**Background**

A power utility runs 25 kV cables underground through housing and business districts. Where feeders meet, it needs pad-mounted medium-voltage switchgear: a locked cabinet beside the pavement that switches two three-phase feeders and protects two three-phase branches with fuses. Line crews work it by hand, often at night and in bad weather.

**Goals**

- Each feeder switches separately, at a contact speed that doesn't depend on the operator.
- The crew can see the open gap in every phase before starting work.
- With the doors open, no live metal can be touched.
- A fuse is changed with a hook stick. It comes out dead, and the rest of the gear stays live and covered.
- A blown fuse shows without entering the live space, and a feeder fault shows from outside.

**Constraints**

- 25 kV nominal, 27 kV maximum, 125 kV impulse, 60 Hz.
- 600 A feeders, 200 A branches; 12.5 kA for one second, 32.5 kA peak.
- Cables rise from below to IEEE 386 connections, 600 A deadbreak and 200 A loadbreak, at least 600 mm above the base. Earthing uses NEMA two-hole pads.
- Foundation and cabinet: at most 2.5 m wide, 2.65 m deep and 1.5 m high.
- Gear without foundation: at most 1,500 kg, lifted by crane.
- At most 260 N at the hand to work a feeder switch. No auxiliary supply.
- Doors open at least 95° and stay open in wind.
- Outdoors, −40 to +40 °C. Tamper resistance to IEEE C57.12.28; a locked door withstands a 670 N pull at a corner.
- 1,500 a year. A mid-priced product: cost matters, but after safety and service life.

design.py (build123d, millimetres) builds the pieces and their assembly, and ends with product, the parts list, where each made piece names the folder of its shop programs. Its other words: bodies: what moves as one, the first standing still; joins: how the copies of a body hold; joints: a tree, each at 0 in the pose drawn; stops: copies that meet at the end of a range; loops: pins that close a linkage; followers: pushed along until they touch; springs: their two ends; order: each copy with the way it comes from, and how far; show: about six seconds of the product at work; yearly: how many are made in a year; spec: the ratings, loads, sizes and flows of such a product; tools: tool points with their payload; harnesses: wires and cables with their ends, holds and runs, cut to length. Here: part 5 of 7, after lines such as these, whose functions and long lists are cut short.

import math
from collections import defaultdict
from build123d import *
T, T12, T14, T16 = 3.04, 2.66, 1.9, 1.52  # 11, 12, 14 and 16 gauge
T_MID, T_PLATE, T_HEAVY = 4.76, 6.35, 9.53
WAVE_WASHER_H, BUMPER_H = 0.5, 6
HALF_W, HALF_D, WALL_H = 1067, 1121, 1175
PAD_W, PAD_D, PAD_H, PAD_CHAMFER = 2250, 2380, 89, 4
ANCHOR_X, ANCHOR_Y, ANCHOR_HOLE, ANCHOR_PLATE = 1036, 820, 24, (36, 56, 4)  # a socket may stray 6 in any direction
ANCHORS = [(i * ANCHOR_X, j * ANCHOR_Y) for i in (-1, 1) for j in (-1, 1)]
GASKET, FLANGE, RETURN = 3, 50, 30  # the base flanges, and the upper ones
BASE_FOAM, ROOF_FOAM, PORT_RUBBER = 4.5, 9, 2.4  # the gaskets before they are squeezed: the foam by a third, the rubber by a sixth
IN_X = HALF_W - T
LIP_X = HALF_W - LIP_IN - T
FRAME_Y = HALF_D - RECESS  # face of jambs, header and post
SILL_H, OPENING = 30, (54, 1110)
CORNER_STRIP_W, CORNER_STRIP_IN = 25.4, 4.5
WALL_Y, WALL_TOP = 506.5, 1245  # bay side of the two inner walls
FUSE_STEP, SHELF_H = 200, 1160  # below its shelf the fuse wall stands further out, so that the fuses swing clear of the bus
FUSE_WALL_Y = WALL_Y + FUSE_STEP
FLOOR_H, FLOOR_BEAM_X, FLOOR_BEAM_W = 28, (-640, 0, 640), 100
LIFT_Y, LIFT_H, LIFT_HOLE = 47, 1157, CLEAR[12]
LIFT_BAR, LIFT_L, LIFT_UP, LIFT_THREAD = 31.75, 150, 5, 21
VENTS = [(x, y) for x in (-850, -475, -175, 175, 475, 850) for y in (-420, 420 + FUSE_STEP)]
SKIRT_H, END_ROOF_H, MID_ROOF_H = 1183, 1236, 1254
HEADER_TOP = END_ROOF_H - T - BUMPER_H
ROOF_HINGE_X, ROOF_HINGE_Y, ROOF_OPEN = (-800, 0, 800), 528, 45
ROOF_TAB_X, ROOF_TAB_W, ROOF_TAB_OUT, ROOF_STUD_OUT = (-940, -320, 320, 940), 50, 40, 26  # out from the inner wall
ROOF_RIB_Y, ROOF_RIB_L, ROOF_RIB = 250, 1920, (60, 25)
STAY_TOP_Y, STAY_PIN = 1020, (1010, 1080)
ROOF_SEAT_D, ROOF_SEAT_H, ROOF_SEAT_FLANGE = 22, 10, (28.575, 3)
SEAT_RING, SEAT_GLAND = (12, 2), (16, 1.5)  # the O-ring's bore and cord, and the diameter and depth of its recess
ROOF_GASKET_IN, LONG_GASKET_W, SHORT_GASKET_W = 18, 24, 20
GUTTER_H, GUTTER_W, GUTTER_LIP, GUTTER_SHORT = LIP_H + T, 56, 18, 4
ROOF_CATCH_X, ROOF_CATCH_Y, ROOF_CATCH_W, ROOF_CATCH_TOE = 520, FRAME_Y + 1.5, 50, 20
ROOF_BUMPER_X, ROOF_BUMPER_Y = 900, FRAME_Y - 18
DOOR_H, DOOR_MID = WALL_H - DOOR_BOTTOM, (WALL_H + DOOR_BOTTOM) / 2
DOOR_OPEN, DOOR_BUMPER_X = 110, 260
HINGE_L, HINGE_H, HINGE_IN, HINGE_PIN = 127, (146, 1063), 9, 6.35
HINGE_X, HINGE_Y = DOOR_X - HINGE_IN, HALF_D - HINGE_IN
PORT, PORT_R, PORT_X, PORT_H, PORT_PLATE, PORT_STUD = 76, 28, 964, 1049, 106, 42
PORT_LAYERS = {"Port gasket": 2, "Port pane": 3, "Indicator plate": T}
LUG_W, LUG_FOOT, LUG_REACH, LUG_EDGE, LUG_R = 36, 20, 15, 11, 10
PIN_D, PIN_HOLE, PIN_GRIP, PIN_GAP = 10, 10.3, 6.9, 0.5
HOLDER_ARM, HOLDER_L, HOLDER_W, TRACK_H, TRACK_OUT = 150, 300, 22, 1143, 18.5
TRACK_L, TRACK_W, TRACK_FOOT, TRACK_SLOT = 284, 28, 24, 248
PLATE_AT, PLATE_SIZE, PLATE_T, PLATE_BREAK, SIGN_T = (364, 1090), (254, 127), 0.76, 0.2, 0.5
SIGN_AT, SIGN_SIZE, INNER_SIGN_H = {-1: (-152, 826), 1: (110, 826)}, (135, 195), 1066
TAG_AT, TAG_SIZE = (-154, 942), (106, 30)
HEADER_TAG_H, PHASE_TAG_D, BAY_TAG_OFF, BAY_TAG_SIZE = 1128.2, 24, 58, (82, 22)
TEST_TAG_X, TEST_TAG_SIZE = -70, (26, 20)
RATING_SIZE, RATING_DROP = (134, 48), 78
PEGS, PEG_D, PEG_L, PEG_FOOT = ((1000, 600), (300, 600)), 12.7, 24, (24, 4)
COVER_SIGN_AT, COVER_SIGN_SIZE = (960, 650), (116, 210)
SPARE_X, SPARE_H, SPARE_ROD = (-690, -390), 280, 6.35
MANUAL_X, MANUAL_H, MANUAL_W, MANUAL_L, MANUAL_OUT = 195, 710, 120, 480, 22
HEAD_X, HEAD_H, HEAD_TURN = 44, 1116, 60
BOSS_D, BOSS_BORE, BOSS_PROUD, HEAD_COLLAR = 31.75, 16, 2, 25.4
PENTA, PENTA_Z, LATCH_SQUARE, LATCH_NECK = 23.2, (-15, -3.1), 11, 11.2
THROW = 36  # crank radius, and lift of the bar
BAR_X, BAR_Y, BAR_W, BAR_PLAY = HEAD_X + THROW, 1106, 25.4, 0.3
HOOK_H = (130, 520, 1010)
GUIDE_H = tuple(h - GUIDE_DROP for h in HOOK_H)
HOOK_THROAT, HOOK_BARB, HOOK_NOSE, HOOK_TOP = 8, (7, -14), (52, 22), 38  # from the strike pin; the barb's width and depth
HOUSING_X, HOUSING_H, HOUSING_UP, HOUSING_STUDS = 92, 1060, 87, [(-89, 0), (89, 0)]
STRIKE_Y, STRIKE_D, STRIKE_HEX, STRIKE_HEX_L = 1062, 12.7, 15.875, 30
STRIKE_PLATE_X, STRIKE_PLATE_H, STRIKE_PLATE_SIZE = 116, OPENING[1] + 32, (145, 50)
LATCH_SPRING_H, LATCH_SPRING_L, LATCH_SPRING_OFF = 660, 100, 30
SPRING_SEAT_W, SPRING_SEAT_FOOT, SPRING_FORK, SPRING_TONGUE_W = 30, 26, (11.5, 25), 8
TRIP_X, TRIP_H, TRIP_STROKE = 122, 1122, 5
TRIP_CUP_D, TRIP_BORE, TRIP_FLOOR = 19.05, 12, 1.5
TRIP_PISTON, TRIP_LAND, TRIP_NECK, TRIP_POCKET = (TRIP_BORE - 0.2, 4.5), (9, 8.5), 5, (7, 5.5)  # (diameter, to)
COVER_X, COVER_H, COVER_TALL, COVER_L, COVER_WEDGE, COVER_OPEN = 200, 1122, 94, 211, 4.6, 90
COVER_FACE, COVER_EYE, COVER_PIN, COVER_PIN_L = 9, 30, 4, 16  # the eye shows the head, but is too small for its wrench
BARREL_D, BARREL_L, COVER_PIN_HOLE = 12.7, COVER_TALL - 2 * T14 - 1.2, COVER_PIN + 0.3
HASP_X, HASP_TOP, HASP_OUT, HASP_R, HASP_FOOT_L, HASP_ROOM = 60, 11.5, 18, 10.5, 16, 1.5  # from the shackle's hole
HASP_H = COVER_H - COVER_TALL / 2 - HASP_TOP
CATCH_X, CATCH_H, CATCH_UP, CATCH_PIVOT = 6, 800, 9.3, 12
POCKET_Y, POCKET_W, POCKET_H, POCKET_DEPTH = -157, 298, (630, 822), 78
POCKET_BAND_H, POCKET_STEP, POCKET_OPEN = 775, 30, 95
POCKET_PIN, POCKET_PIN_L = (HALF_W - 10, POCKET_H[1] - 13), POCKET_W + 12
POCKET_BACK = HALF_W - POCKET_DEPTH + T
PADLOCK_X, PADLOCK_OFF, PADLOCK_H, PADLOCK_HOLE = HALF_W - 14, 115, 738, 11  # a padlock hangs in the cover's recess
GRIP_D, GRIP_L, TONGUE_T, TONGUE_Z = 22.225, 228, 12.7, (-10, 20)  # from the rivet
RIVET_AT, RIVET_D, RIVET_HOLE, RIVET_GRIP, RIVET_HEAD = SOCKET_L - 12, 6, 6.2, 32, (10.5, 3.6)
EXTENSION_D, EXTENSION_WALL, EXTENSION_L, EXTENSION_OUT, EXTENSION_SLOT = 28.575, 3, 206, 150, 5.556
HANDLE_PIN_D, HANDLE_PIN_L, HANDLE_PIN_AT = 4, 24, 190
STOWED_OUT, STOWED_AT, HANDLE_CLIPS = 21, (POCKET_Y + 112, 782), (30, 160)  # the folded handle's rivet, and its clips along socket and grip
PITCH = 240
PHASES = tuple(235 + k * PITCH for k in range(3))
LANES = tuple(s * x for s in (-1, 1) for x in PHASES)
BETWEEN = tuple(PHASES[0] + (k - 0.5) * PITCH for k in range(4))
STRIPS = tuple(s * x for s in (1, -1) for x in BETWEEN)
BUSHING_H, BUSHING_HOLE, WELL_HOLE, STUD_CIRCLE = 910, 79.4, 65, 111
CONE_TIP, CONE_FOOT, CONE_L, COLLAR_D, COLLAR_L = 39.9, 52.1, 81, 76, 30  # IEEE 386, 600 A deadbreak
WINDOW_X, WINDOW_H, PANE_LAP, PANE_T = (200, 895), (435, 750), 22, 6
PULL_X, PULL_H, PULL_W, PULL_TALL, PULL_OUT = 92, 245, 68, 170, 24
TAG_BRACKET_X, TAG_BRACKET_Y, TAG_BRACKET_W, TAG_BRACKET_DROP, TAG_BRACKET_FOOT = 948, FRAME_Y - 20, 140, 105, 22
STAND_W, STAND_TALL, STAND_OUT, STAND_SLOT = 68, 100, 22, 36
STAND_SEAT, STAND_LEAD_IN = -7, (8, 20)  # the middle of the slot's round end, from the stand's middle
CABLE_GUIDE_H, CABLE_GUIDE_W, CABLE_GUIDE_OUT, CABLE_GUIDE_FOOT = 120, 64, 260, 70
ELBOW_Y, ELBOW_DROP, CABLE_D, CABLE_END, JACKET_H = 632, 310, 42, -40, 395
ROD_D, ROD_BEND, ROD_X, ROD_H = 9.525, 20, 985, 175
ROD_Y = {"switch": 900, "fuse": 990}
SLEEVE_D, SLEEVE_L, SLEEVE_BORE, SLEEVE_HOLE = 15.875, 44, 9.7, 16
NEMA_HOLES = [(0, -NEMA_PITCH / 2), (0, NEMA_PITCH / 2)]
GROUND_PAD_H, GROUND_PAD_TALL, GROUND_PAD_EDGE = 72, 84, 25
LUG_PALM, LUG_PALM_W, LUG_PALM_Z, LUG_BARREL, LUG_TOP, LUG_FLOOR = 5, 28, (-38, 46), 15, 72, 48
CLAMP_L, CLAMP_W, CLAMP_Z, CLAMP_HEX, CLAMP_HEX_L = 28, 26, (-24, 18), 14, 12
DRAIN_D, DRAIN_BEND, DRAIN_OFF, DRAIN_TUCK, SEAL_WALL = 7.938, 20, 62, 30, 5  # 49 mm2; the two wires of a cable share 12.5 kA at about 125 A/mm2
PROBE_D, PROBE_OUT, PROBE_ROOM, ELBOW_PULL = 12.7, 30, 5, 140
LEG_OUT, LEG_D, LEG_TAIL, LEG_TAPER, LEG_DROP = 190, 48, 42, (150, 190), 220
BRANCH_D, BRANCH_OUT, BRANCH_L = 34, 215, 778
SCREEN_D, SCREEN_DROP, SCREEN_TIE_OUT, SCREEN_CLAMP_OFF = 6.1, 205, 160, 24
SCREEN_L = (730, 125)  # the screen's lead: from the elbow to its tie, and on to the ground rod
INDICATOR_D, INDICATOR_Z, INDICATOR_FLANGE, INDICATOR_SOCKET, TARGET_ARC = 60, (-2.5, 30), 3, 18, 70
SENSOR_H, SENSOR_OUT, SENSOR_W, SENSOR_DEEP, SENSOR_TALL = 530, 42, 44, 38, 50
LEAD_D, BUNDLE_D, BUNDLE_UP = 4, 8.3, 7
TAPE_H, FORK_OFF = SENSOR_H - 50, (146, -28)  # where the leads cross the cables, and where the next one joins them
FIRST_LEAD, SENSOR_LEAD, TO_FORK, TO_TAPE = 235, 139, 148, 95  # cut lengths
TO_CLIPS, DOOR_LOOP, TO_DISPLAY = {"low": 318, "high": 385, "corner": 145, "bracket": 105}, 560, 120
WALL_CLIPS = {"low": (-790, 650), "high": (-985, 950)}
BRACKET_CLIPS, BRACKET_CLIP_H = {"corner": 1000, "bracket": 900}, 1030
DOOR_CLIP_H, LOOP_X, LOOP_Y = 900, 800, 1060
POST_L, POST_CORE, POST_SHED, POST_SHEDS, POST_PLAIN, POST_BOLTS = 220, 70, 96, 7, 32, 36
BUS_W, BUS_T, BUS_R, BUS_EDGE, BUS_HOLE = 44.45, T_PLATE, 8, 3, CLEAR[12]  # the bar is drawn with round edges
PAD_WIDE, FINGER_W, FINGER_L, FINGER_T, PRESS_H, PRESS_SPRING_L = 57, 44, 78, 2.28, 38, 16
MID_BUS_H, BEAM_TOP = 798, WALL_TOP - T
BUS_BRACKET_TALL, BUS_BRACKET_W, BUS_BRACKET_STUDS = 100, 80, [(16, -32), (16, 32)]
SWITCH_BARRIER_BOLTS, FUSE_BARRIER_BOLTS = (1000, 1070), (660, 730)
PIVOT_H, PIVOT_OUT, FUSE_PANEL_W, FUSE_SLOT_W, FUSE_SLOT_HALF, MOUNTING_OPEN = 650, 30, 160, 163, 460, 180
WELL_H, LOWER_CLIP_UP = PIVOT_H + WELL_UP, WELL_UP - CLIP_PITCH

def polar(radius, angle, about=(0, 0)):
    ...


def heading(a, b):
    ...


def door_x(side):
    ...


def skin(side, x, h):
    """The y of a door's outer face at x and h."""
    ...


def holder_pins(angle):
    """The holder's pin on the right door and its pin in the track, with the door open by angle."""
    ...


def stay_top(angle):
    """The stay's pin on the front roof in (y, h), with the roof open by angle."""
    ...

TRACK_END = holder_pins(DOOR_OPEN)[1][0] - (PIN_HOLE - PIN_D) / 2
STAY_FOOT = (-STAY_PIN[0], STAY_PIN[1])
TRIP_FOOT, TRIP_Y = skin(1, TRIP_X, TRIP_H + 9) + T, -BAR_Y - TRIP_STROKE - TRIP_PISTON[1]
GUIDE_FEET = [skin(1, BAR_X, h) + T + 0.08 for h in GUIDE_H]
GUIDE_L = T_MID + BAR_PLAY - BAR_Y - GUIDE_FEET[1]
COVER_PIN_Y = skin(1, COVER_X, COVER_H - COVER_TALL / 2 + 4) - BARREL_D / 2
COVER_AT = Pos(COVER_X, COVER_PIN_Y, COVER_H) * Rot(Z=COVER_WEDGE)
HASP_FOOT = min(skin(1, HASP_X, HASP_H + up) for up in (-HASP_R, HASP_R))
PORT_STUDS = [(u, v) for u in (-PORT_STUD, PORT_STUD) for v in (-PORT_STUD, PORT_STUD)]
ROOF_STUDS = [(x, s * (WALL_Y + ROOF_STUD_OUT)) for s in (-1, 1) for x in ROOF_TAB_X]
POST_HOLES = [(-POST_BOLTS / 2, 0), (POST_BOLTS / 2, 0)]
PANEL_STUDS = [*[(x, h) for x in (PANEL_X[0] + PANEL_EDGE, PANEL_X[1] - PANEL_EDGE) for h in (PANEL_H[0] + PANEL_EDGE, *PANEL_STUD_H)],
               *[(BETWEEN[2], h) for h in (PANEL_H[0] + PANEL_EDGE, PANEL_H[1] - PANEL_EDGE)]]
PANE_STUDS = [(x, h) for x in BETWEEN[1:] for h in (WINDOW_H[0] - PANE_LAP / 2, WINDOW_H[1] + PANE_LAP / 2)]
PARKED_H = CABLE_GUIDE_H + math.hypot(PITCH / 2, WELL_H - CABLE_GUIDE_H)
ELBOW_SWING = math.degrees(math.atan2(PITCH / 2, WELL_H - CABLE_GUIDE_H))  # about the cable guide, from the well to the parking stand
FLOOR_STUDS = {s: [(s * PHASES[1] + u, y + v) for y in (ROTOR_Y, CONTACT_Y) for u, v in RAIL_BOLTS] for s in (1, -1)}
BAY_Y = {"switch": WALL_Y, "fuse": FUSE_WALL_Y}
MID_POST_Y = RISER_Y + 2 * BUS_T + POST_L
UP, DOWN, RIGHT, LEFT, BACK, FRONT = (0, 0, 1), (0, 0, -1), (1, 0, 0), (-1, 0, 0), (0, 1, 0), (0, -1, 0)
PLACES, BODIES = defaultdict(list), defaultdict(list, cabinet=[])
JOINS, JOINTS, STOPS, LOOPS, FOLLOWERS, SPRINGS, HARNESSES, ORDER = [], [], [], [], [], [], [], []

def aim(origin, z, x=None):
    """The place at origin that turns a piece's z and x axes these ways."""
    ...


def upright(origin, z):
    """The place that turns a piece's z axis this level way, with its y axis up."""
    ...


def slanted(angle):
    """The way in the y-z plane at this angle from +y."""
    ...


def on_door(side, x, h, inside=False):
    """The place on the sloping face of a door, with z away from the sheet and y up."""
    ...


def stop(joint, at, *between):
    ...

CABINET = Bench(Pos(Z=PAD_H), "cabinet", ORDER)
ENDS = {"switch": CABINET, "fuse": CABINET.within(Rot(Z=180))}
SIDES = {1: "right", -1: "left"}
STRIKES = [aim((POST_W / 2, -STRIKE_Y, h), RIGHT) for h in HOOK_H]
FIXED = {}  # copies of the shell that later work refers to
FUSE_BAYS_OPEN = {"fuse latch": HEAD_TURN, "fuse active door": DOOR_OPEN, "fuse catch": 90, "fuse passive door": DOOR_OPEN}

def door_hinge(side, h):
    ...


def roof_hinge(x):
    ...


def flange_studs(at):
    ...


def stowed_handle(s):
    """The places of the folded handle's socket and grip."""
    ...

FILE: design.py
def weld_shell():
    floor = FIXED["floor"] = CABINET.put("Floor", Pos(Z=FLOOR_H))
    CABINET.put("Floor beam", [Pos(x, 0, FLOOR_H - T) for x in FLOOR_BEAM_X], DOWN, weld=floor)
    for end, piece in (("switch", "Switch wall"), ("fuse", "Fuse wall")):
        FIXED[end, "wall"] = ENDS[end].put(piece, Pos(Y=-WALL_Y), FRONT, 60, weld=floor)
    inner = [FIXED[end, "wall"] for end in ENDS]
    for s, piece in ((1, "Right wall"), (-1, "Left wall")):
        group, inward = CABINET.aside(piece.lower()), (-s, 0, 0)
        wall = FIXED[s] = group.put(piece, Pos(X=s * HALF_W), weld=[floor, *inner])
        group.put("Lifting socket", upright((s * IN_X, 0, LIFT_H - LIFT_UP), inward), weld=wall)
        FIXED[s, "rail"] = group.put("Roof rail", aim((s * LIP_X, 0, WALL_TOP), UP, (s, 0, 0)), inward, weld=wall)
        box = FIXED[s, "pocket"] = group.put(f"{SIDES[s].title()} pocket", upright((s * (HALF_W - POCKET_DEPTH), POCKET_Y, sum(POCKET_H) / 2), inward), weld=wall)
        FIXED[s, "padlock"] = group.put("Padlock lug", upright((s * POCKET_BACK, POCKET_Y - PADLOCK_OFF, PADLOCK_H), (0, -s, 0)), (s, 0, 0), 90, weld=box)
        FIXED[s, "clips"] = [group.put(clip, at * Pos(Z=z) * Rot(Z=90 - s * 90), (s, 0, 0), 80, weld=box)  # spot welded through their feet
                             for clip, at, z in zip(("Handle clip", "Grip clip"), stowed_handle(s), HANDLE_CLIPS)]
        CABINET.mount(group, (s, 0, 0), 100)
    for end, bench in ENDS.items():
        weld_door_frame(end, bench)


def weld_door_frame(end, bench):
    wall, wall_y, rod_y = FIXED[end, "wall"], BAY_Y[end], ROD_Y[end]
    sides = {s: FIXED[s if end == "switch" else -s] for s in SIDES}
    sill = FIXED[end, "sill"] = bench.put("Sill", Pos(Y=-HALF_D), FRONT, 60, weld=list(sides.values()))
    partition = bench.put("Divider" if end == "switch" else "Fuse divider", Pos(), UP, 20, weld=[wall, sill])
    trough = bench.aside(f"{end} gutter", Pos(0, -WALL_Y, GUTTER_H))
    gutter = trough.put("Gutter", Pos(), weld=wall)
    trough.put("Roof seat", [Pos(x, -ROOF_STUD_OUT) for x in ROOF_TAB_X], DOWN, weld=gutter)
    bench.mount(trough, UP, 80)
    FIXED[end, "roof leaves"] = bench.put("Fixed leaf", [roof_hinge(x) for x in ROOF_HINGE_X], UP, weld=gutter)
    bench.put("Rod sleeve", aim((-SLEEVE_L / 2, -rod_y, ROD_H), RIGHT), weld=partition)
    post = bench.put("Centre post", Pos(Y=-FRAME_Y), FRONT, 60, weld=[sill, partition])
    header = FIXED[end, "header"] = bench.put("Header", Pos(Y=-FRAME_Y), FRONT, 70, weld=post)
    bench.put("Weld stud M8x16", STRIKES, weld=post)
    FIXED[end, "strike"] = bench.put("Strike plate", aim((STRIKE_PLATE_X, -FRAME_Y, STRIKE_PLATE_H), FRONT), weld=header)
    bench.put("Weld stud M8x25", aim((CATCH_X, -FRAME_Y, CATCH_H), FRONT), weld=post)
    for s, side in sides.items():
        jamb = bench.put("Jamb", aim((s * IN_X, -FRAME_Y, sum(OPENING) / 2), (0, 0, s), (s, 0, 0)), FRONT, 70, weld=[side, sill, header])
        FIXED[end, s, "leaves"] = bench.put("Fixed leaf", [door_hinge(s, h) for h in HINGE_H], (-s, 0, 0), weld=jamb)
        bench.put("Corner strip", Pos(s * (IN_X - T_PLATE / 2), CORNER_STRIP_IN + CORNER_STRIP_W / 2 - HALF_D, SILL_H), FRONT, weld=side)
        FIXED[end, s, "track"] = bench.put("Holder track", Pos(s * (TRACK_END - TRACK_SLOT / 2), -FRAME_Y, TRACK_H), FRONT, weld=header)
        FIXED[end, s, "pad"] = bench.put("Ground pad", upright((s * ROD_X, -rod_y + (LUG_PALM + T_PLATE) / 2, GROUND_PAD_H), (0, -s, 0)), (-s, 0, 0), weld=side)
        stand_h = BUSHING_H if end == "switch" else PARKED_H - STAND_SEAT
        FIXED[end, s, "stands"] = bench.put("Parking stand", [aim((s * x, -wall_y, stand_h), FRONT) for x in BETWEEN[1:]], weld=wall)
        if end == "switch":
            FIXED[s, "tag bracket"] = bench.put("Tag bracket", Pos(s * TAG_BRACKET_X, -TAG_BRACKET_Y, OPENING[1]), DOWN, weld=header)
        else:
            FIXED[s, "guides"] = bench.put("Cable guide", [aim((s * x, -wall_y, CABLE_GUIDE_H), FRONT) for x in BETWEEN[1:]], weld=wall)


def fit_switch_covers():
    for s, side in SIDES.items():
        group = CABINET.aside(f"{side} switch cover")
        cover = group.put("Switch cover", upright((0, -WALL_Y - T / 2, 0), (0, -s, 0)))
        group.put("Cover pull", aim((s * PULL_X, -WALL_Y - T, PULL_H), FRONT), weld=cover)
        studs = [aim((s * x, -WALL_Y, h), BACK) for x, h in PANE_STUDS]
        group.studs("Stud M6x20", studs, cover)
        group.put("Switch pane", upright((0, PANE_T / 2 - WALL_Y, 0), (0, -s, 0)), BACK)
        group.fasten([at * Pos(Z=PANE_T) for at in studs], "Washer nut M6")
        group.put("Danger sign", upright((s * COVER_SIGN_AT[0], -WALL_Y - T, COVER_SIGN_AT[1]), FRONT), glue=cover)
        CABINET.mount(group, FRONT, 160, [(-s * 16, 0, 0)])
        CABINET.fasten([aim((s * x, -WALL_Y - T, h), FRONT) for x, h in PANEL_STUDS], "Flange nut M8", travel=150)


def fit_ground_rods(end, bench):
    for s, side in SIDES.items():
        group = bench.aside(f"{end} {side} ground rod")
        rod = FIXED[end, s, "rod"] = group.put("Ground rod", aim((0, -ROD_Y[end], ROD_H), UP, (s, 0, 0)))
        group.put("Ground lug", Pos(s * ROD_X, -ROD_Y[end], GROUND_PAD_H), DOWN, crimp=rod)
        bench.mount(group, (s, 0, 0), 30)
        heights = [GROUND_PAD_H + v for _, v in NEMA_HOLES]
        bench.fasten([aim((s * ROD_X, -ROD_Y[end] - LUG_PALM / 2, h), FRONT) for h in heights], "Contact bolt M12x35")
        bench.fasten([aim((s * ROD_X, -ROD_Y[end] + LUG_PALM / 2 + T_PLATE, h), BACK) for h in heights], "Contact nut M12")


def connect_feeders():
    for k, x in enumerate(LANES, 1):
        s = 1 if x > 0 else -1
        tip = aim((x, -WALL_Y - COLLAR_L - CONE_L, BUSHING_H), FRONT)
        group = CABINET.aside(f"feeder {k}")
        cable = FIXED["cable", x] = group.put("Feeder cable", tip)
        FIXED["sensor", x] = group.put("Fault sensor", Pos(x, -ELBOW_Y, SENSOR_H), DOWN, 620, clamp=cable)
        group.put("Jacket seal", aim((x, -ELBOW_Y, 0), UP, FRONT), DOWN, 450, press=cable)  # shrinks on as its core is pulled out
        group.put("Elbow", tip, UP, 350, press=cable)
        CABINET.mount(group, FRONT, 100)
        CABINET.put("Elbow plug", tip, travel=140)
        for way in SIDES:
            clamp = CABINET.put("Ground clamp", Pos(x + way * DRAIN_OFF, -ROD_Y["switch"], ROD_H), FRONT, clamp=FIXED["switch", s, "rod"])
            CABINET.put("Drain wire", aim((x, -ELBOW_Y, 0), UP, (way * DRAIN_OFF, ELBOW_Y - ROD_Y["switch"], 0)), clamp=clamp)


def parked(k):
    return {**FUSE_BAYS_OPEN, f"elbow {k}.slide": ELBOW_PULL, f"elbow {k}.turn": ELBOW_SWING}


def connect_branch(k, x):
    """The elbow is drawn off its insert, swung aside on its cable, and pushed onto the standoff beside it"""
    bay, s, name = ENDS["fuse"], 1 if x > 0 else -1, f"elbow {k}"
    strip, earth, phase = x + s * PITCH / 2, x + s * (PITCH / 2 + SCREEN_CLAMP_OFF), PHASES.index(s * x)
    well = bay.within(aim((x, -FUSE_WALL_Y, WELL_H), FRONT) * Rot(Z=s * ELBOW_SWING), name)
    bay.put("Standoff bushing", aim((strip, -FUSE_WALL_Y, PARKED_H), FRONT), UP, STAND_TALL, clamp=FIXED["fuse", s, "stands"][phase])
    elbow = well.put("Loadbreak elbow", Pos(), travel=ELBOW_PULL)
    clamp = bay.put("Ground clamp", Pos(earth, -ROD_Y["fuse"], ROD_H) * Rot(X=-90), UP, clamp=FIXED["fuse", s, "rod"])
    bay.joint(name, "turn-slide", "cabinet", name, (strip, -FUSE_WALL_Y - BRANCH_OUT, CABLE_GUIDE_H), FRONT, {"slide": [0, ELBOW_PULL], "turn": [0, ELBOW_SWING]},
              about=bay.way((0, s, 0)), after={**FUSE_BAYS_OPEN, f"{name}.slide": ELBOW_PULL},
              loose=True)  # nothing guides it but the hook stick and its cable
    stop(f"{name}.slide", 0, elbow, FIXED["insert", k])
    tie = (strip + s * CABLE_GUIDE_W / 2, -FUSE_WALL_Y - SCREEN_TIE_OUT, CABLE_GUIDE_H + (ROD_D + SCREEN_D) / 2)
    HARNESSES.append({
        "name": f"Branch cable {k}",
        "ends": {"elbow": {"on": elbow, "by": "lead", "at": well.point((0, -LEG_DROP, LEG_OUT)), "out": well.way(FRONT)},
                 "duct": {"by": "open", "at": bay.point((strip, -FUSE_WALL_Y - BRANCH_OUT, CABLE_END)), "out": UP}},
        "runs": [["elbow", BRANCH_L, "duct"]],
        "cables": [{"kind": "1x150 screened cable", "d": BRANCH_D, "from": "elbow", "to": "duct", "cores": [[f"L{phase + 1}", "1", "1", "black", 200]]}],
    })
    HARNESSES.append({
        "name": f"Branch screen {k}",
        "ends": {"screen": {"on": elbow, "by": "lead", "at": well.point((0, -SCREEN_DROP, LEG_OUT + LEG_TAIL / 2)), "out": well.way(slanted(135))},
                 "rod": {"on": clamp, "by": "screw", "at": bay.point((earth, CLAMP_Z[1] - ROD_Y["fuse"], ROD_H)), "out": bay.way(BACK)}},
        "holds": {"guide": {"tie": FIXED[s, "guides"][phase], "at": bay.point(tie), "along": bay.way(FRONT)}},
        "runs": [["screen", SCREEN_L[0], "guide", SCREEN_L[1], "rod"]],
        "wires": [["PE", "screen.1", "rod.1", "10 mm2 green-yellow flex"]],  # the cable's own screen wires, twisted and sleeved
    })


def fit_middle_roof():
    for end, bench in ENDS.items():
        bench.put("Long roof gasket", Pos(0, ROOF_GASKET_IN - WALL_Y, WALL_TOP), glue=FIXED[end, "wall"])
    for s in SIDES:
        CABINET.put("Short roof gasket", Pos(s * (LIP_X - ROOF_GASKET_IN), 0, WALL_TOP) * Rot(Z=90), glue=FIXED[s, "rail"])
    CABINET.put("Seat ring", [Pos(*p, GUTTER_H + ROOF_SEAT_H - SEAT_GLAND[1] / 2) for p in ROOF_STUDS])
    group = CABINET.aside("middle roof")
    roof = group.put("Middle roof", Pos(Z=MID_ROOF_H))
    group.put("Roof rib", [Pos(0, s * ROOF_RIB_Y, MID_ROOF_H - T) for s in SIDES], DOWN, weld=roof)
    studs = [aim((*p, GUTTER_H + ROOF_SEAT_H), DOWN) for p in ROOF_STUDS]
    group.studs("Stud M8x30", studs, roof)
    CABINET.mount(group, UP, 100)
    for s in (-1, 1):
        nuts = [at * Pos(Z=ROOF_SEAT_H + T + ROOF_SEAT_FLANGE[1]) for at in studs if at.position.Y * s > 0]
        CABINET.fasten(nuts, "Flange nut M8", travel=18, then=[(0, s * 150, 0), (0, 0, 200)])


def hang_end_roof(end, bench):
    name, stay_body = f"{end} roof", f"{end} stay"
    bumpers = bench.put("Bumper", [aim((s * ROOF_BUMPER_X, -ROOF_BUMPER_Y, HEADER_TOP), DOWN) for s in SIDES], UP, glue=FIXED[end, "header"])
    group = bench.aside(name, body=name)
    roof = group.put("End roof", Pos(0, -HALF_D, END_ROOF_H))
    group.put("Moving leaf", [roof_hinge(x) for x in ROOF_HINGE_X], DOWN, weld=roof)
    group.put("Roof catch", [Pos(s * ROOF_CATCH_X, -ROOF_CATCH_Y, END_ROOF_H - T) for s in SIDES], DOWN, weld=roof)
    group.put("Lug", aim((T / 2 - PIN_GAP, -STAY_TOP_Y, END_ROOF_H - T), LEFT, BACK), DOWN, weld=roof)
    top, way = stay_top(0), slanted(heading(stay_top(0), STAY_FOOT))
    stay = group.put("Roof stay", aim((T / 2, *top), RIGHT, way), body=stay_body)
    group.clevis(aim((1.5 * T, *top), RIGHT))
    bench.mount(group, UP, 500)
    for x, leaf in zip(ROOF_HINGE_X, FIXED[end, "roof leaves"]):
        bench.put("Hinge pin", roof_hinge(x) * Pos(Z=-HINGE_L / 2), travel=130, crimp=leaf)
    pin = bench.clevis(aim((1.5 * T + PIN_GAP, *STAY_FOOT), RIGHT))
    free = {f"{end} latch": HEAD_TURN, f"{end} active door": DOOR_OPEN, f"{end} catch": 90, f"{end} passive door": DOOR_OPEN}
    bench.joint(name, "hinge", "cabinet", name, (0, -ROOF_HINGE_Y, END_ROOF_H - HINGE_IN), LEFT, [0, ROOF_OPEN], after=free,
                holds_by=[pin, stay])
    bench.joint(stay_body, "hinge", name, stay_body, (T, *top), RIGHT)
    bench.loop([stay_body, "cabinet"], (T, *STAY_FOOT), RIGHT, way)
    stop(name, 0, roof, bumpers[0])
    stop(name, ROOF_OPEN, stay, pin)


def weld_studded(bench, piece, at, stud, holes, leaf, face):
    """A plate with its studs, spot welded inside a door whose face is at y = face, so that none shows outside. Gives the place on top of it."""
    top = aim((at[0], face + 2 * T, at[1]), BACK)
    group = bench.aside(f"{piece.lower()} {len(PLACES[piece]) + 1}", top)
    plate = group.put(piece, Pos(Z=-T), weld=leaf)
    group.studs(stud, [Pos(*p) for p in holes], plate)
    bench.mount(group, BACK, 40)
    return top


def stick_clip(bench, at, on, then=()):
    """Gives the hold that the clip is for a harness."""
    return {"by": bench.put("Cable clip", at, then=then, glue=on), "at": bench.point((at * Pos(Z=BUNDLE_UP)).position), "along": bench.way(BACK, at)}


def wire_indicator(s, indicator, socket, door_clip):
    """The three sensors' leads run along the side wall, and reach the door in a hanging loop"""
    out, inward, lanes = (s, 0, 0), (-s, 0, 0), {phase: s * x for phase, x in zip("ABC", PHASES)}
    ends = {phase: {"on": FIXED["sensor", x], "by": "lead", "at": CABINET.point((x + s * SENSOR_W / 2, -ELBOW_Y - SENSOR_OUT, SENSOR_H)), "out": out}
            for phase, x in lanes.items()}
    tapes = {f"tape {phase}": {"by": "tape", "on": FIXED["cable", lanes[phase]], "along": out,
                               "at": CABINET.point((lanes[phase], -ELBOW_Y - (CABLE_D + leads * LEAD_D) / 2, TAPE_H))} for leads, phase in enumerate("BC", 1)}
    forks = {f"fork {phase}": {"at": CABINET.point((lanes[phase] + s * FORK_OFF[0], FORK_OFF[1] - ELBOW_Y, TAPE_H)), "along": out} for phase in "BC"}
    clips = {name: stick_clip(CABINET, aim((s * x, T14 - TAG_BRACKET_Y, BRACKET_CLIP_H), BACK, (0, 0, -s)), FIXED[s, "tag bracket"], [(-s * 200, 0, 0)])
             for name, x in BRACKET_CLIPS.items()}
    wall_clips = {name: stick_clip(CABINET, upright((s * IN_X, *at), inward), FIXED[s]) for name, at in WALL_CLIPS.items()}
    HARNESSES.append({
        "name": f"{SIDES[s].title()} indicator",
        "ends": {**ends, "display": {"on": indicator, "by": "Micro-Fit 2x3", "at": CABINET.point(socket), "out": DOWN, "row": RIGHT}},
        "holds": {**tapes, **forks, **clips, "door": door_clip, **wall_clips},
        "runs": [["A", FIRST_LEAD, "tape B", TO_FORK, "fork B"], ["B", SENSOR_LEAD, "fork B"],
                 ["fork B", TO_TAPE, "tape C", TO_FORK, "fork C"], ["C", SENSOR_LEAD, "fork C"],
                 ["fork C", *(item for clip, long in TO_CLIPS.items() for item in (long, clip))],
                 {"via": ["bracket", DOOR_LOOP, CABINET.point((s * LOOP_X, -LOOP_Y, DOOR_CLIP_H)), "door"], "cover": "braid"}, ["door", TO_DISPLAY, "display"]],
        "cables": [{"kind": "2x0.25 cable", "d": LEAD_D, "from": phase, "to": "display",
                    "cores": [[f"{phase}1", "1", str(k), "brown", 0.05], [f"{phase}2", "2", str(k + 3), "blue", 0.05]]} for k, phase in enumerate(lanes, 1)],
    })


def hang_door(end, bench, s):
    kind = "active" if s > 0 else "passive"
    name, holder_body = f"{end} {kind} door", f"{end} {kind} holder"
    bumper = bench.put("Bumper", aim((s * DOOR_BUMPER_X, -FRAME_Y, WALL_H - T / 2), BACK), FRONT, glue=FIXED[end, "header"])
    group = bench.aside(name, body=name)
    leaf = group.put(f"{kind.title()} {end} door", Pos(door_x(s), -HALF_D, DOOR_MID))
    group.put("Moving leaf", [door_hinge(s, h) for h in HINGE_H], BACK, weld=leaf)
    near, far = ((s * x, y) for x, y in holder_pins(0))
    lug_h = TRACK_H + T + 2 * PIN_GAP
    group.put("Lug", Pos(near[0], near[1] - LUG_REACH, lug_h), BACK, weld=leaf)
    if end == "switch":
        group.put("Door peg", [on_door(s, s * x, h, True) for x, h in PEGS], BACK, weld=leaf)
        port = weld_studded(group, "Port frame", (s * PORT_X, PORT_H), "Stud M6x25", PORT_STUDS, leaf, skin(s, s * (PORT_X + PORT_PLATE / 2), PORT_H))
    if s > 0:
        fit_latch(end, group, leaf)
    elif end == "fuse":
        group.put("Spare fuse hook", [on_door(s, x, SPARE_H, True) for x in SPARE_X], BACK, weld=leaf)
    if end == "switch":
        for piece, thick in PORT_LAYERS.items():
            group.put(piece, port)
            port = port * Pos(Z=thick)
        indicator, socket = group.put("Fault indicator", port), (port * Pos(0, INDICATOR_D / 2, INDICATOR_SOCKET)).position
        wire_indicator(s, indicator, socket, stick_clip(group, on_door(s, s * PORT_X, DOOR_CLIP_H, True), leaf))
        group.fasten([port * Pos(*p, INDICATOR_FLANGE) for p in PORT_STUDS], "Lock nut M6")
        group.put("Nameplate" if s > 0 else "Number tag", on_door(s, *(PLATE_AT if s > 0 else TAG_AT)), glue=leaf)
    group.put("Warning sign", on_door(s, *SIGN_AT[s]), glue=leaf)
    group.put("Warning sign", on_door(s, door_x(s), INNER_SIGN_H, True), glue=leaf)
    group.put("Door holder", Pos(*near, TRACK_H + PIN_GAP) * Rot(Z=heading(near, far)), BACK, body=holder_body)
    group.clevis(Pos(*near, lug_h + T))
    bench.mount(group, FRONT, 150)
    for h, way, fixed in zip(HINGE_H, (UP, DOWN), FIXED[end, s, "leaves"]):
        bench.put("Hinge pin", Pos(s * HINGE_X, -HINGE_Y, h - HINGE_L / 2), way, 145, then=[(-s * 40, 0, 0), (0, 70, 0), (-s * 150, 0, 0), DOWN_THE_PIT], crimp=fixed)
    runner = bench.clevis(Pos(*far, TRACK_H + PIN_GAP + T), holder_body, [(-s * 100, 0, 0), (0, 0, -120), (0, 70, 0), DOWN_THE_PIT])
    if s > 0:
        bench.put("Strike pin", STRIKES, travel=20, then=[(0, 0, -40), (0, 100, 0)])
    free = {f"{end} latch": HEAD_TURN} if s > 0 else {f"{end} latch": HEAD_TURN, f"{end} active door": DOOR_OPEN, f"{end} catch": 90}
    bench.joint(name, "hinge", "cabinet", name, (s * HINGE_X, -HINGE_Y, HINGE_H[1]), (0, 0, s), [0, DOOR_OPEN], after=free)
    bench.joint(holder_body, "hinge", name, holder_body, (*near, lug_h), UP)
    bench.loop(["cabinet", holder_body], (*far, TRACK_H), UP, RIGHT)
    stop(name, 0, leaf, bumper)
    stop(name, DOOR_OPEN, runner, FIXED[end, s, "track"])


def fit_turn_catch(end, bench):
    at, name = aim((CATCH_X, -FRAME_Y, CATCH_H), FRONT), f"{end} catch"
    bench.put("Catch spacer", at)
    catch = bench.put("Turn catch", at * Pos(Z=CATCH_UP), body=name)
    washer = bench.put("Wave washer M8", at * Pos(Z=CATCH_UP + T12))
    bench.put("Lock nut M8", at * Pos(Z=CATCH_UP + T12 + WAVE_WASHER_H))
    bench.joint(name, "hinge", "cabinet", name, (CATCH_X, -FRAME_Y - CATCH_UP, CATCH_H), BACK, holds_by=[washer, catch])


def fit_latch(end, bench, leaf):
    head_body, bar_body, cover_body, trip_body = f"{end} latch", f"{end} latch bar", f"{end} latch cover", f"{end} trip"
    spindle = aim((HEAD_X, -HALF_D - BOSS_PROUD, HEAD_H), BACK) * Rot(Z=HEAD_TURN / 2)
    spring_x, bar_middle, seat_h = BAR_X + LATCH_SPRING_OFF, T_MID / 2 - BAR_Y, LATCH_SPRING_H + LATCH_SPRING_L
    trip_seats = [(TRIP_X, y, TRIP_H) for y in (TRIP_FOOT + TRIP_FLOOR, TRIP_Y + TRIP_POCKET[1])]
    bench.put("Latch boss", spindle, weld=leaf)
    bench.put("Trip cup", aim((TRIP_X, TRIP_FOOT, TRIP_H), BACK), weld=leaf)
    feet = [aim((BAR_X, y, h), BACK) for y, h in zip(GUIDE_FEET, GUIDE_H)]
    guides = bench.put("Latch guide", feet, weld=leaf)
    bench.put("Spring seat", Pos(spring_x, skin(1, spring_x - SPRING_SEAT_W / 2, seat_h) + T, seat_h), BACK, weld=leaf)
    bases = [weld_studded(bench, "Housing base", (HOUSING_X, HOUSING_H + s * HOUSING_UP), "Stud M6x20", HOUSING_STUDS, leaf, -HALF_D - 0.05) for s in SIDES]
    bench.put("Manual holder", on_door(1, MANUAL_X, MANUAL_H, True), weld=leaf)
    shackle = aim((HASP_X, HASP_FOOT - HASP_OUT, HASP_H), RIGHT)
    bench.put("Door hasp", shackle, FRONT, weld=leaf)
    barrel = bench.put("Cover barrel", COVER_AT * Pos(Z=-BARREL_L / 2), FRONT, weld=leaf)
    bench.put("Latch head", spindle, FRONT, body=head_body)
    crank = bench.aside(f"{end} latch crank", spindle * Pos(Z=LATCH_NECK), head_body)
    crank.put("Latch pin", Pos(X=THROW), weld=crank.put("Latch crank", Pos()))
    bench.mount(crank, BACK, 40)
    bench.within(body=head_body).fasten([spindle * Pos(Z=LATCH_NECK + T_MID)], "Washer bolt M6x12")
    trip_spring = bench.put("Trip spring", aim(trip_seats[0], BACK))
    trip = bench.put("Trip pin", aim((TRIP_X, TRIP_Y, TRIP_H), BACK), body=trip_body)
    group = bench.aside(bar_body, body=bar_body)
    bar = group.put("Latch bar", aim((BAR_X, T_MID - BAR_Y, 0), FRONT))
    group.put("Latch hook", [aim((BAR_X, -STRIKE_Y, h), RIGHT) for h in HOOK_H], BACK, weld=bar)
    spring = group.put("Latch spring", Pos(spring_x, bar_middle, LATCH_SPRING_H), travel=120, body=bench.body)
    bench.mount(group, BACK, 40)
    bench.put("Latch shoe", aim((BAR_X, GUIDE_FEET[0] + GUIDE_L, 0), FRONT), BACK, 25, [(0, 0, HOOK_BARB[1] - HOOK_THROAT), (0, 100, 0)])  # passes the barb lowered
    bench.fasten([at * Pos(Z=GUIDE_L + T16 * (at is feet[0])) for at in feet], "Washer bolt M6x12", travel=20, then=[(-60, 0, 0)])
    bench.put("Latch housing", bases[0] * Pos(Y=HOUSING_UP), travel=120)
    bench.fasten([at * Pos(*p, T16) for at in bases for p in HOUSING_STUDS], "Lock nut M6")
    lid = bench.aside(cover_body, body=cover_body)
    cover = lid.put("Latch cover", COVER_AT)
    lid.put("Cover hasp", shackle * Pos(Z=T + HASP_ROOM), DOWN, weld=cover)
    bench.mount(lid, FRONT, 40)
    for turn in (0, 180):
        bench.put("Cover pin", COVER_AT * Rot(X=turn) * Pos(Z=COVER_TALL / 2 - COVER_PIN_L), travel=20, press=barrel)
    pin = polar(THROW, -HEAD_TURN / 2, (HEAD_X, HEAD_H))
    bench.joint(head_body, "hinge", bench.body, head_body, (HEAD_X, -HALF_D, HEAD_H), FRONT, [0, HEAD_TURN], after={cover_body: COVER_OPEN},
                holds_by="hand")  # once the door is ajar the trip pin holds it against its spring
    bench.joint(bar_body, "slide", bench.body, bar_body, (BAR_X, bar_middle, GUIDE_H[1]), UP)
    bench.loop([bar_body, head_body], (pin[0], bar_middle, pin[1]), FRONT, RIGHT)
    bench.joint(cover_body, "hinge", bench.body, cover_body, (COVER_X, COVER_PIN_Y, COVER_H), UP, [0, COVER_OPEN], holds_by="hand")
    SPRINGS.append({"copy": spring, "from": [bar_body, bench.point((spring_x, bar_middle, LATCH_SPRING_H))],
                    "to": [bench.body, bench.point((spring_x, bar_middle, seat_h))]})
    bench.joint(trip_body, "slide", bench.body, trip_body, (TRIP_X, TRIP_Y + 2, TRIP_H), BACK, [0, TRIP_STROKE], after={head_body: HEAD_TURN, bench.body: DOOR_OPEN})
    FOLLOWERS.append({"joint": trip_body, "between": [trip, FIXED[end, "strike"]], "toward": 1})
    SPRINGS.append({"copy": trip_spring, "from": [bench.body, bench.point(trip_seats[0])], "to": [trip_body, bench.point(trip_seats[1])]})
    stop(trip_body, TRIP_STROKE, trip, bar)
    stop(head_body, 0, bar, guides[0])
    stop(head_body, HEAD_TURN, bar, guides[0])
    stop(cover_body, COVER_OPEN, cover, leaf)


def close_pocket(s):
    name, out = f"{SIDES[s]} pocket cover", (s, 0, 0)
    (socket, lever), clips = stowed_handle(s), FIXED[s, "clips"]
    group = CABINET.aside(f"{SIDES[s]} handle")
    group.put("Handle socket", socket, clamp=clips[0])
    grip = group.put("Handle grip", lever)
    group.put("Handle sleeve", lever * Pos(Z=GRIP_L - EXTENSION_L), travel=GRIP_L, clamp=clips[1])
    group.put("Handle pin", lever * aim((EXTENSION_D / 2 - PIN_GAP - HANDLE_PIN_L, 0, HANDLE_PIN_AT), RIGHT), press=grip)
    group.put("Handle rivet", lever * aim((RIVET_GRIP / 2, 0, 0), RIGHT))
    CABINET.mount(group, out, 10)
    cover = CABINET.put(name.capitalize(), aim((s * POCKET_PIN[0], POCKET_Y, POCKET_PIN[1]), UP, out), out, 60, body=name)
    CABINET.put("Pocket pin", aim((s * POCKET_PIN[0], POCKET_Y - POCKET_PIN_L / 2, POCKET_PIN[1]), BACK), travel=370, then=[(-s * 120, 0, 0)], body=name, crimp=cover)
    CABINET.joint(name, "hinge", "cabinet", name, (s * POCKET_PIN[0], POCKET_Y, POCKET_PIN[1]), (0, -s, 0), [0, POCKET_OPEN], holds_by="hand")
    stop(name, 0, cover, FIXED[s, "padlock"])
    stop(name, POCKET_OPEN, cover, FIXED[s])


def stick_bay_labels():
    header = FIXED["switch", "header"]
    CABINET.put("Phase tag", [upright((x, -FRAME_Y, HEADER_TAG_H), FRONT) for x in LANES], glue=header)
    CABINET.put("Bay tag", [upright((s * PHASES[0] + BAY_TAG_OFF, -FRAME_Y, HEADER_TAG_H), FRONT) for s in SIDES], glue=header)
    CABINET.put("Test tag", upright((TEST_TAG_X, -FRAME_Y, HEADER_TAG_H), FRONT), glue=header)
    for s in SIDES:
        CABINET.put("Rating label", upright((s * TAG_BRACKET_X, -TAG_BRACKET_Y, OPENING[1] - RATING_DROP), FRONT), glue=FIXED[s, "tag bracket"])


def set_on_pad():
    for s in SIDES:
        CABINET.put("Side gasket", aim((s * HALF_W, 0, GASKET - BASE_FOAM), UP, (s, 0, 0)), DOWN, glue=FIXED[s])
    for end, bench in ENDS.items():
        bench.put("End gasket", Pos(0, FLANGE / 2 - HALF_D, GASKET - BASE_FOAM), DOWN, glue=FIXED[end, "sill"])
    group = CABINET.aside("foundation")
    group.put("Pad", Pos(Z=-PAD_H), overmould=group.put("Anchor", [Pos(*p) for p in ANCHORS]))  # the concrete is poured round them
    CABINET.mount(group, DOWN, 100)  # the pad lies on site, and the finished gear is lowered onto it
    for s in SIDES:
        feet = [Pos(s * ANCHOR_X, j * ANCHOR_Y, GASKET + T) for j in SIDES]
        CABINET.put("Anchor plate", feet, (-s, 0, 0), 60)
        CABINET.fasten([at * Pos(Z=T_PLATE) for at in feet], "Bolt M12x35", then=[(-s * 60, 0, 0)])


ASIDE, AHEAD = (110, 0, 0), (0, -60, 0)  # moves out from under the live parts
UNDER_HEADER, DOWN_THE_PIT = [(0, 0, -60), (0, -550, 0)], (0, 0, -1300)
MID_POST = aim((0, MID_POST_Y, MID_BUS_H), FRONT)
BRACKET_STUDS = [aim((x, FUSE_WALL_Y - T, MID_BUS_H + up), FRONT) for x, up in BUS_BRACKET_STUDS]


def bushing_seat(x):
    return aim((x, T - WALL_Y, BUSHING_H), FRONT)


def turned_over(at, depth=0):
    """The place on the far side of something depth thick, facing away from it."""
    return at * Pos(Z=-depth) * Rot(X=180)


def rail_studs(s):
    return [Pos(*p, FLOOR_H) for p in FLOOR_STUDS[s]]

def weld_inner_fittings():
    front, back = FIXED["switch", "wall"], FIXED["fuse", "wall"]
    CABINET.studs("Stud M8x20", rail_studs(1) + rail_studs(-1), FIXED["floor"])
    for s in SIDES:
        CABINET.studs("Stud M8x20", [aim((s * x, -WALL_Y, h), FRONT) for x, h in PANEL_STUDS], front, [(-s * 80, 60, 0)])
    CABINET.studs("Stud M10x35", [turned_over(at) for x in LANES for at in flange_studs(bushing_seat(x))], front, [(0, -100, 0)])
    CABINET.put("Barrier clip", [Pos(x + T_MID / 2, T - WALL_Y, sum(SWITCH_BARRIER_BOLTS) / 2) for x in STRIPS], BACK, weld=front)
    ENDS["fuse"].put("Wall rib", [aim((x + T_MID / 2, -FUSE_WALL_Y, 0), RIGHT) for x in STRIPS], BACK, FUSE_STEP + 40, [(0, 0, 1300)], weld=back)
    CABINET.studs("Stud M8x20", BRACKET_STUDS, back, [(60, 0, 0), (0, 500, 0)])
    ENDS["fuse"].put("Pivot bracket", [Pos(x, -FUSE_WALL_Y, PIVOT_H) for x in STRIPS], FRONT, weld=back)
    CABINET.put("Vent plug", [Pos(*p, FLOOR_H) for p in VENTS], snap=FIXED["floor"])


def cast_post(bench, at, way, travel=40, then=()):
    group = bench.aside(f"post {len(PLACES['Post insulator']) + 1}", at)
    inserts = group.put("Post insert", [Pos(), turned_over(Pos(Z=POST_L))])
    group.put("Post insulator", Pos(), overmould=inserts)
    bench.mount(group, way, travel, then)


def post_bolts(*places):
    return [at * Pos(*p) for at in places for p in POST_HOLES]


def fit_contacts(bench, piece, places):
    """A pair of fingers on each place, drawn together by a pin and a spring."""
    for turn in (0, 180):
        fingers = [at * Rot(Z=turn) for at in places]
        bench.put(piece, fingers, LEFT if turn else RIGHT, 20)
    bench.fasten(post_bolts(*[at * Pos(Z=FINGER_T) for at in places]), "Contact bolt M8x25", travel=30)
    heads, seats = ([at * aim((s * (BUS_T / 2 + FINGER_T), 0, PRESS_H), (s, 0, 0)) for at in places] for s in (-1, 1))
    pins = bench.put("Contact pin", heads)
    bench.put("Contact spring", seats, travel=30)
    for at, pin in zip(seats, pins):
        bench.put("E-clip", at * Pos(Z=PRESS_SPRING_L), travel=6, snap=pin)
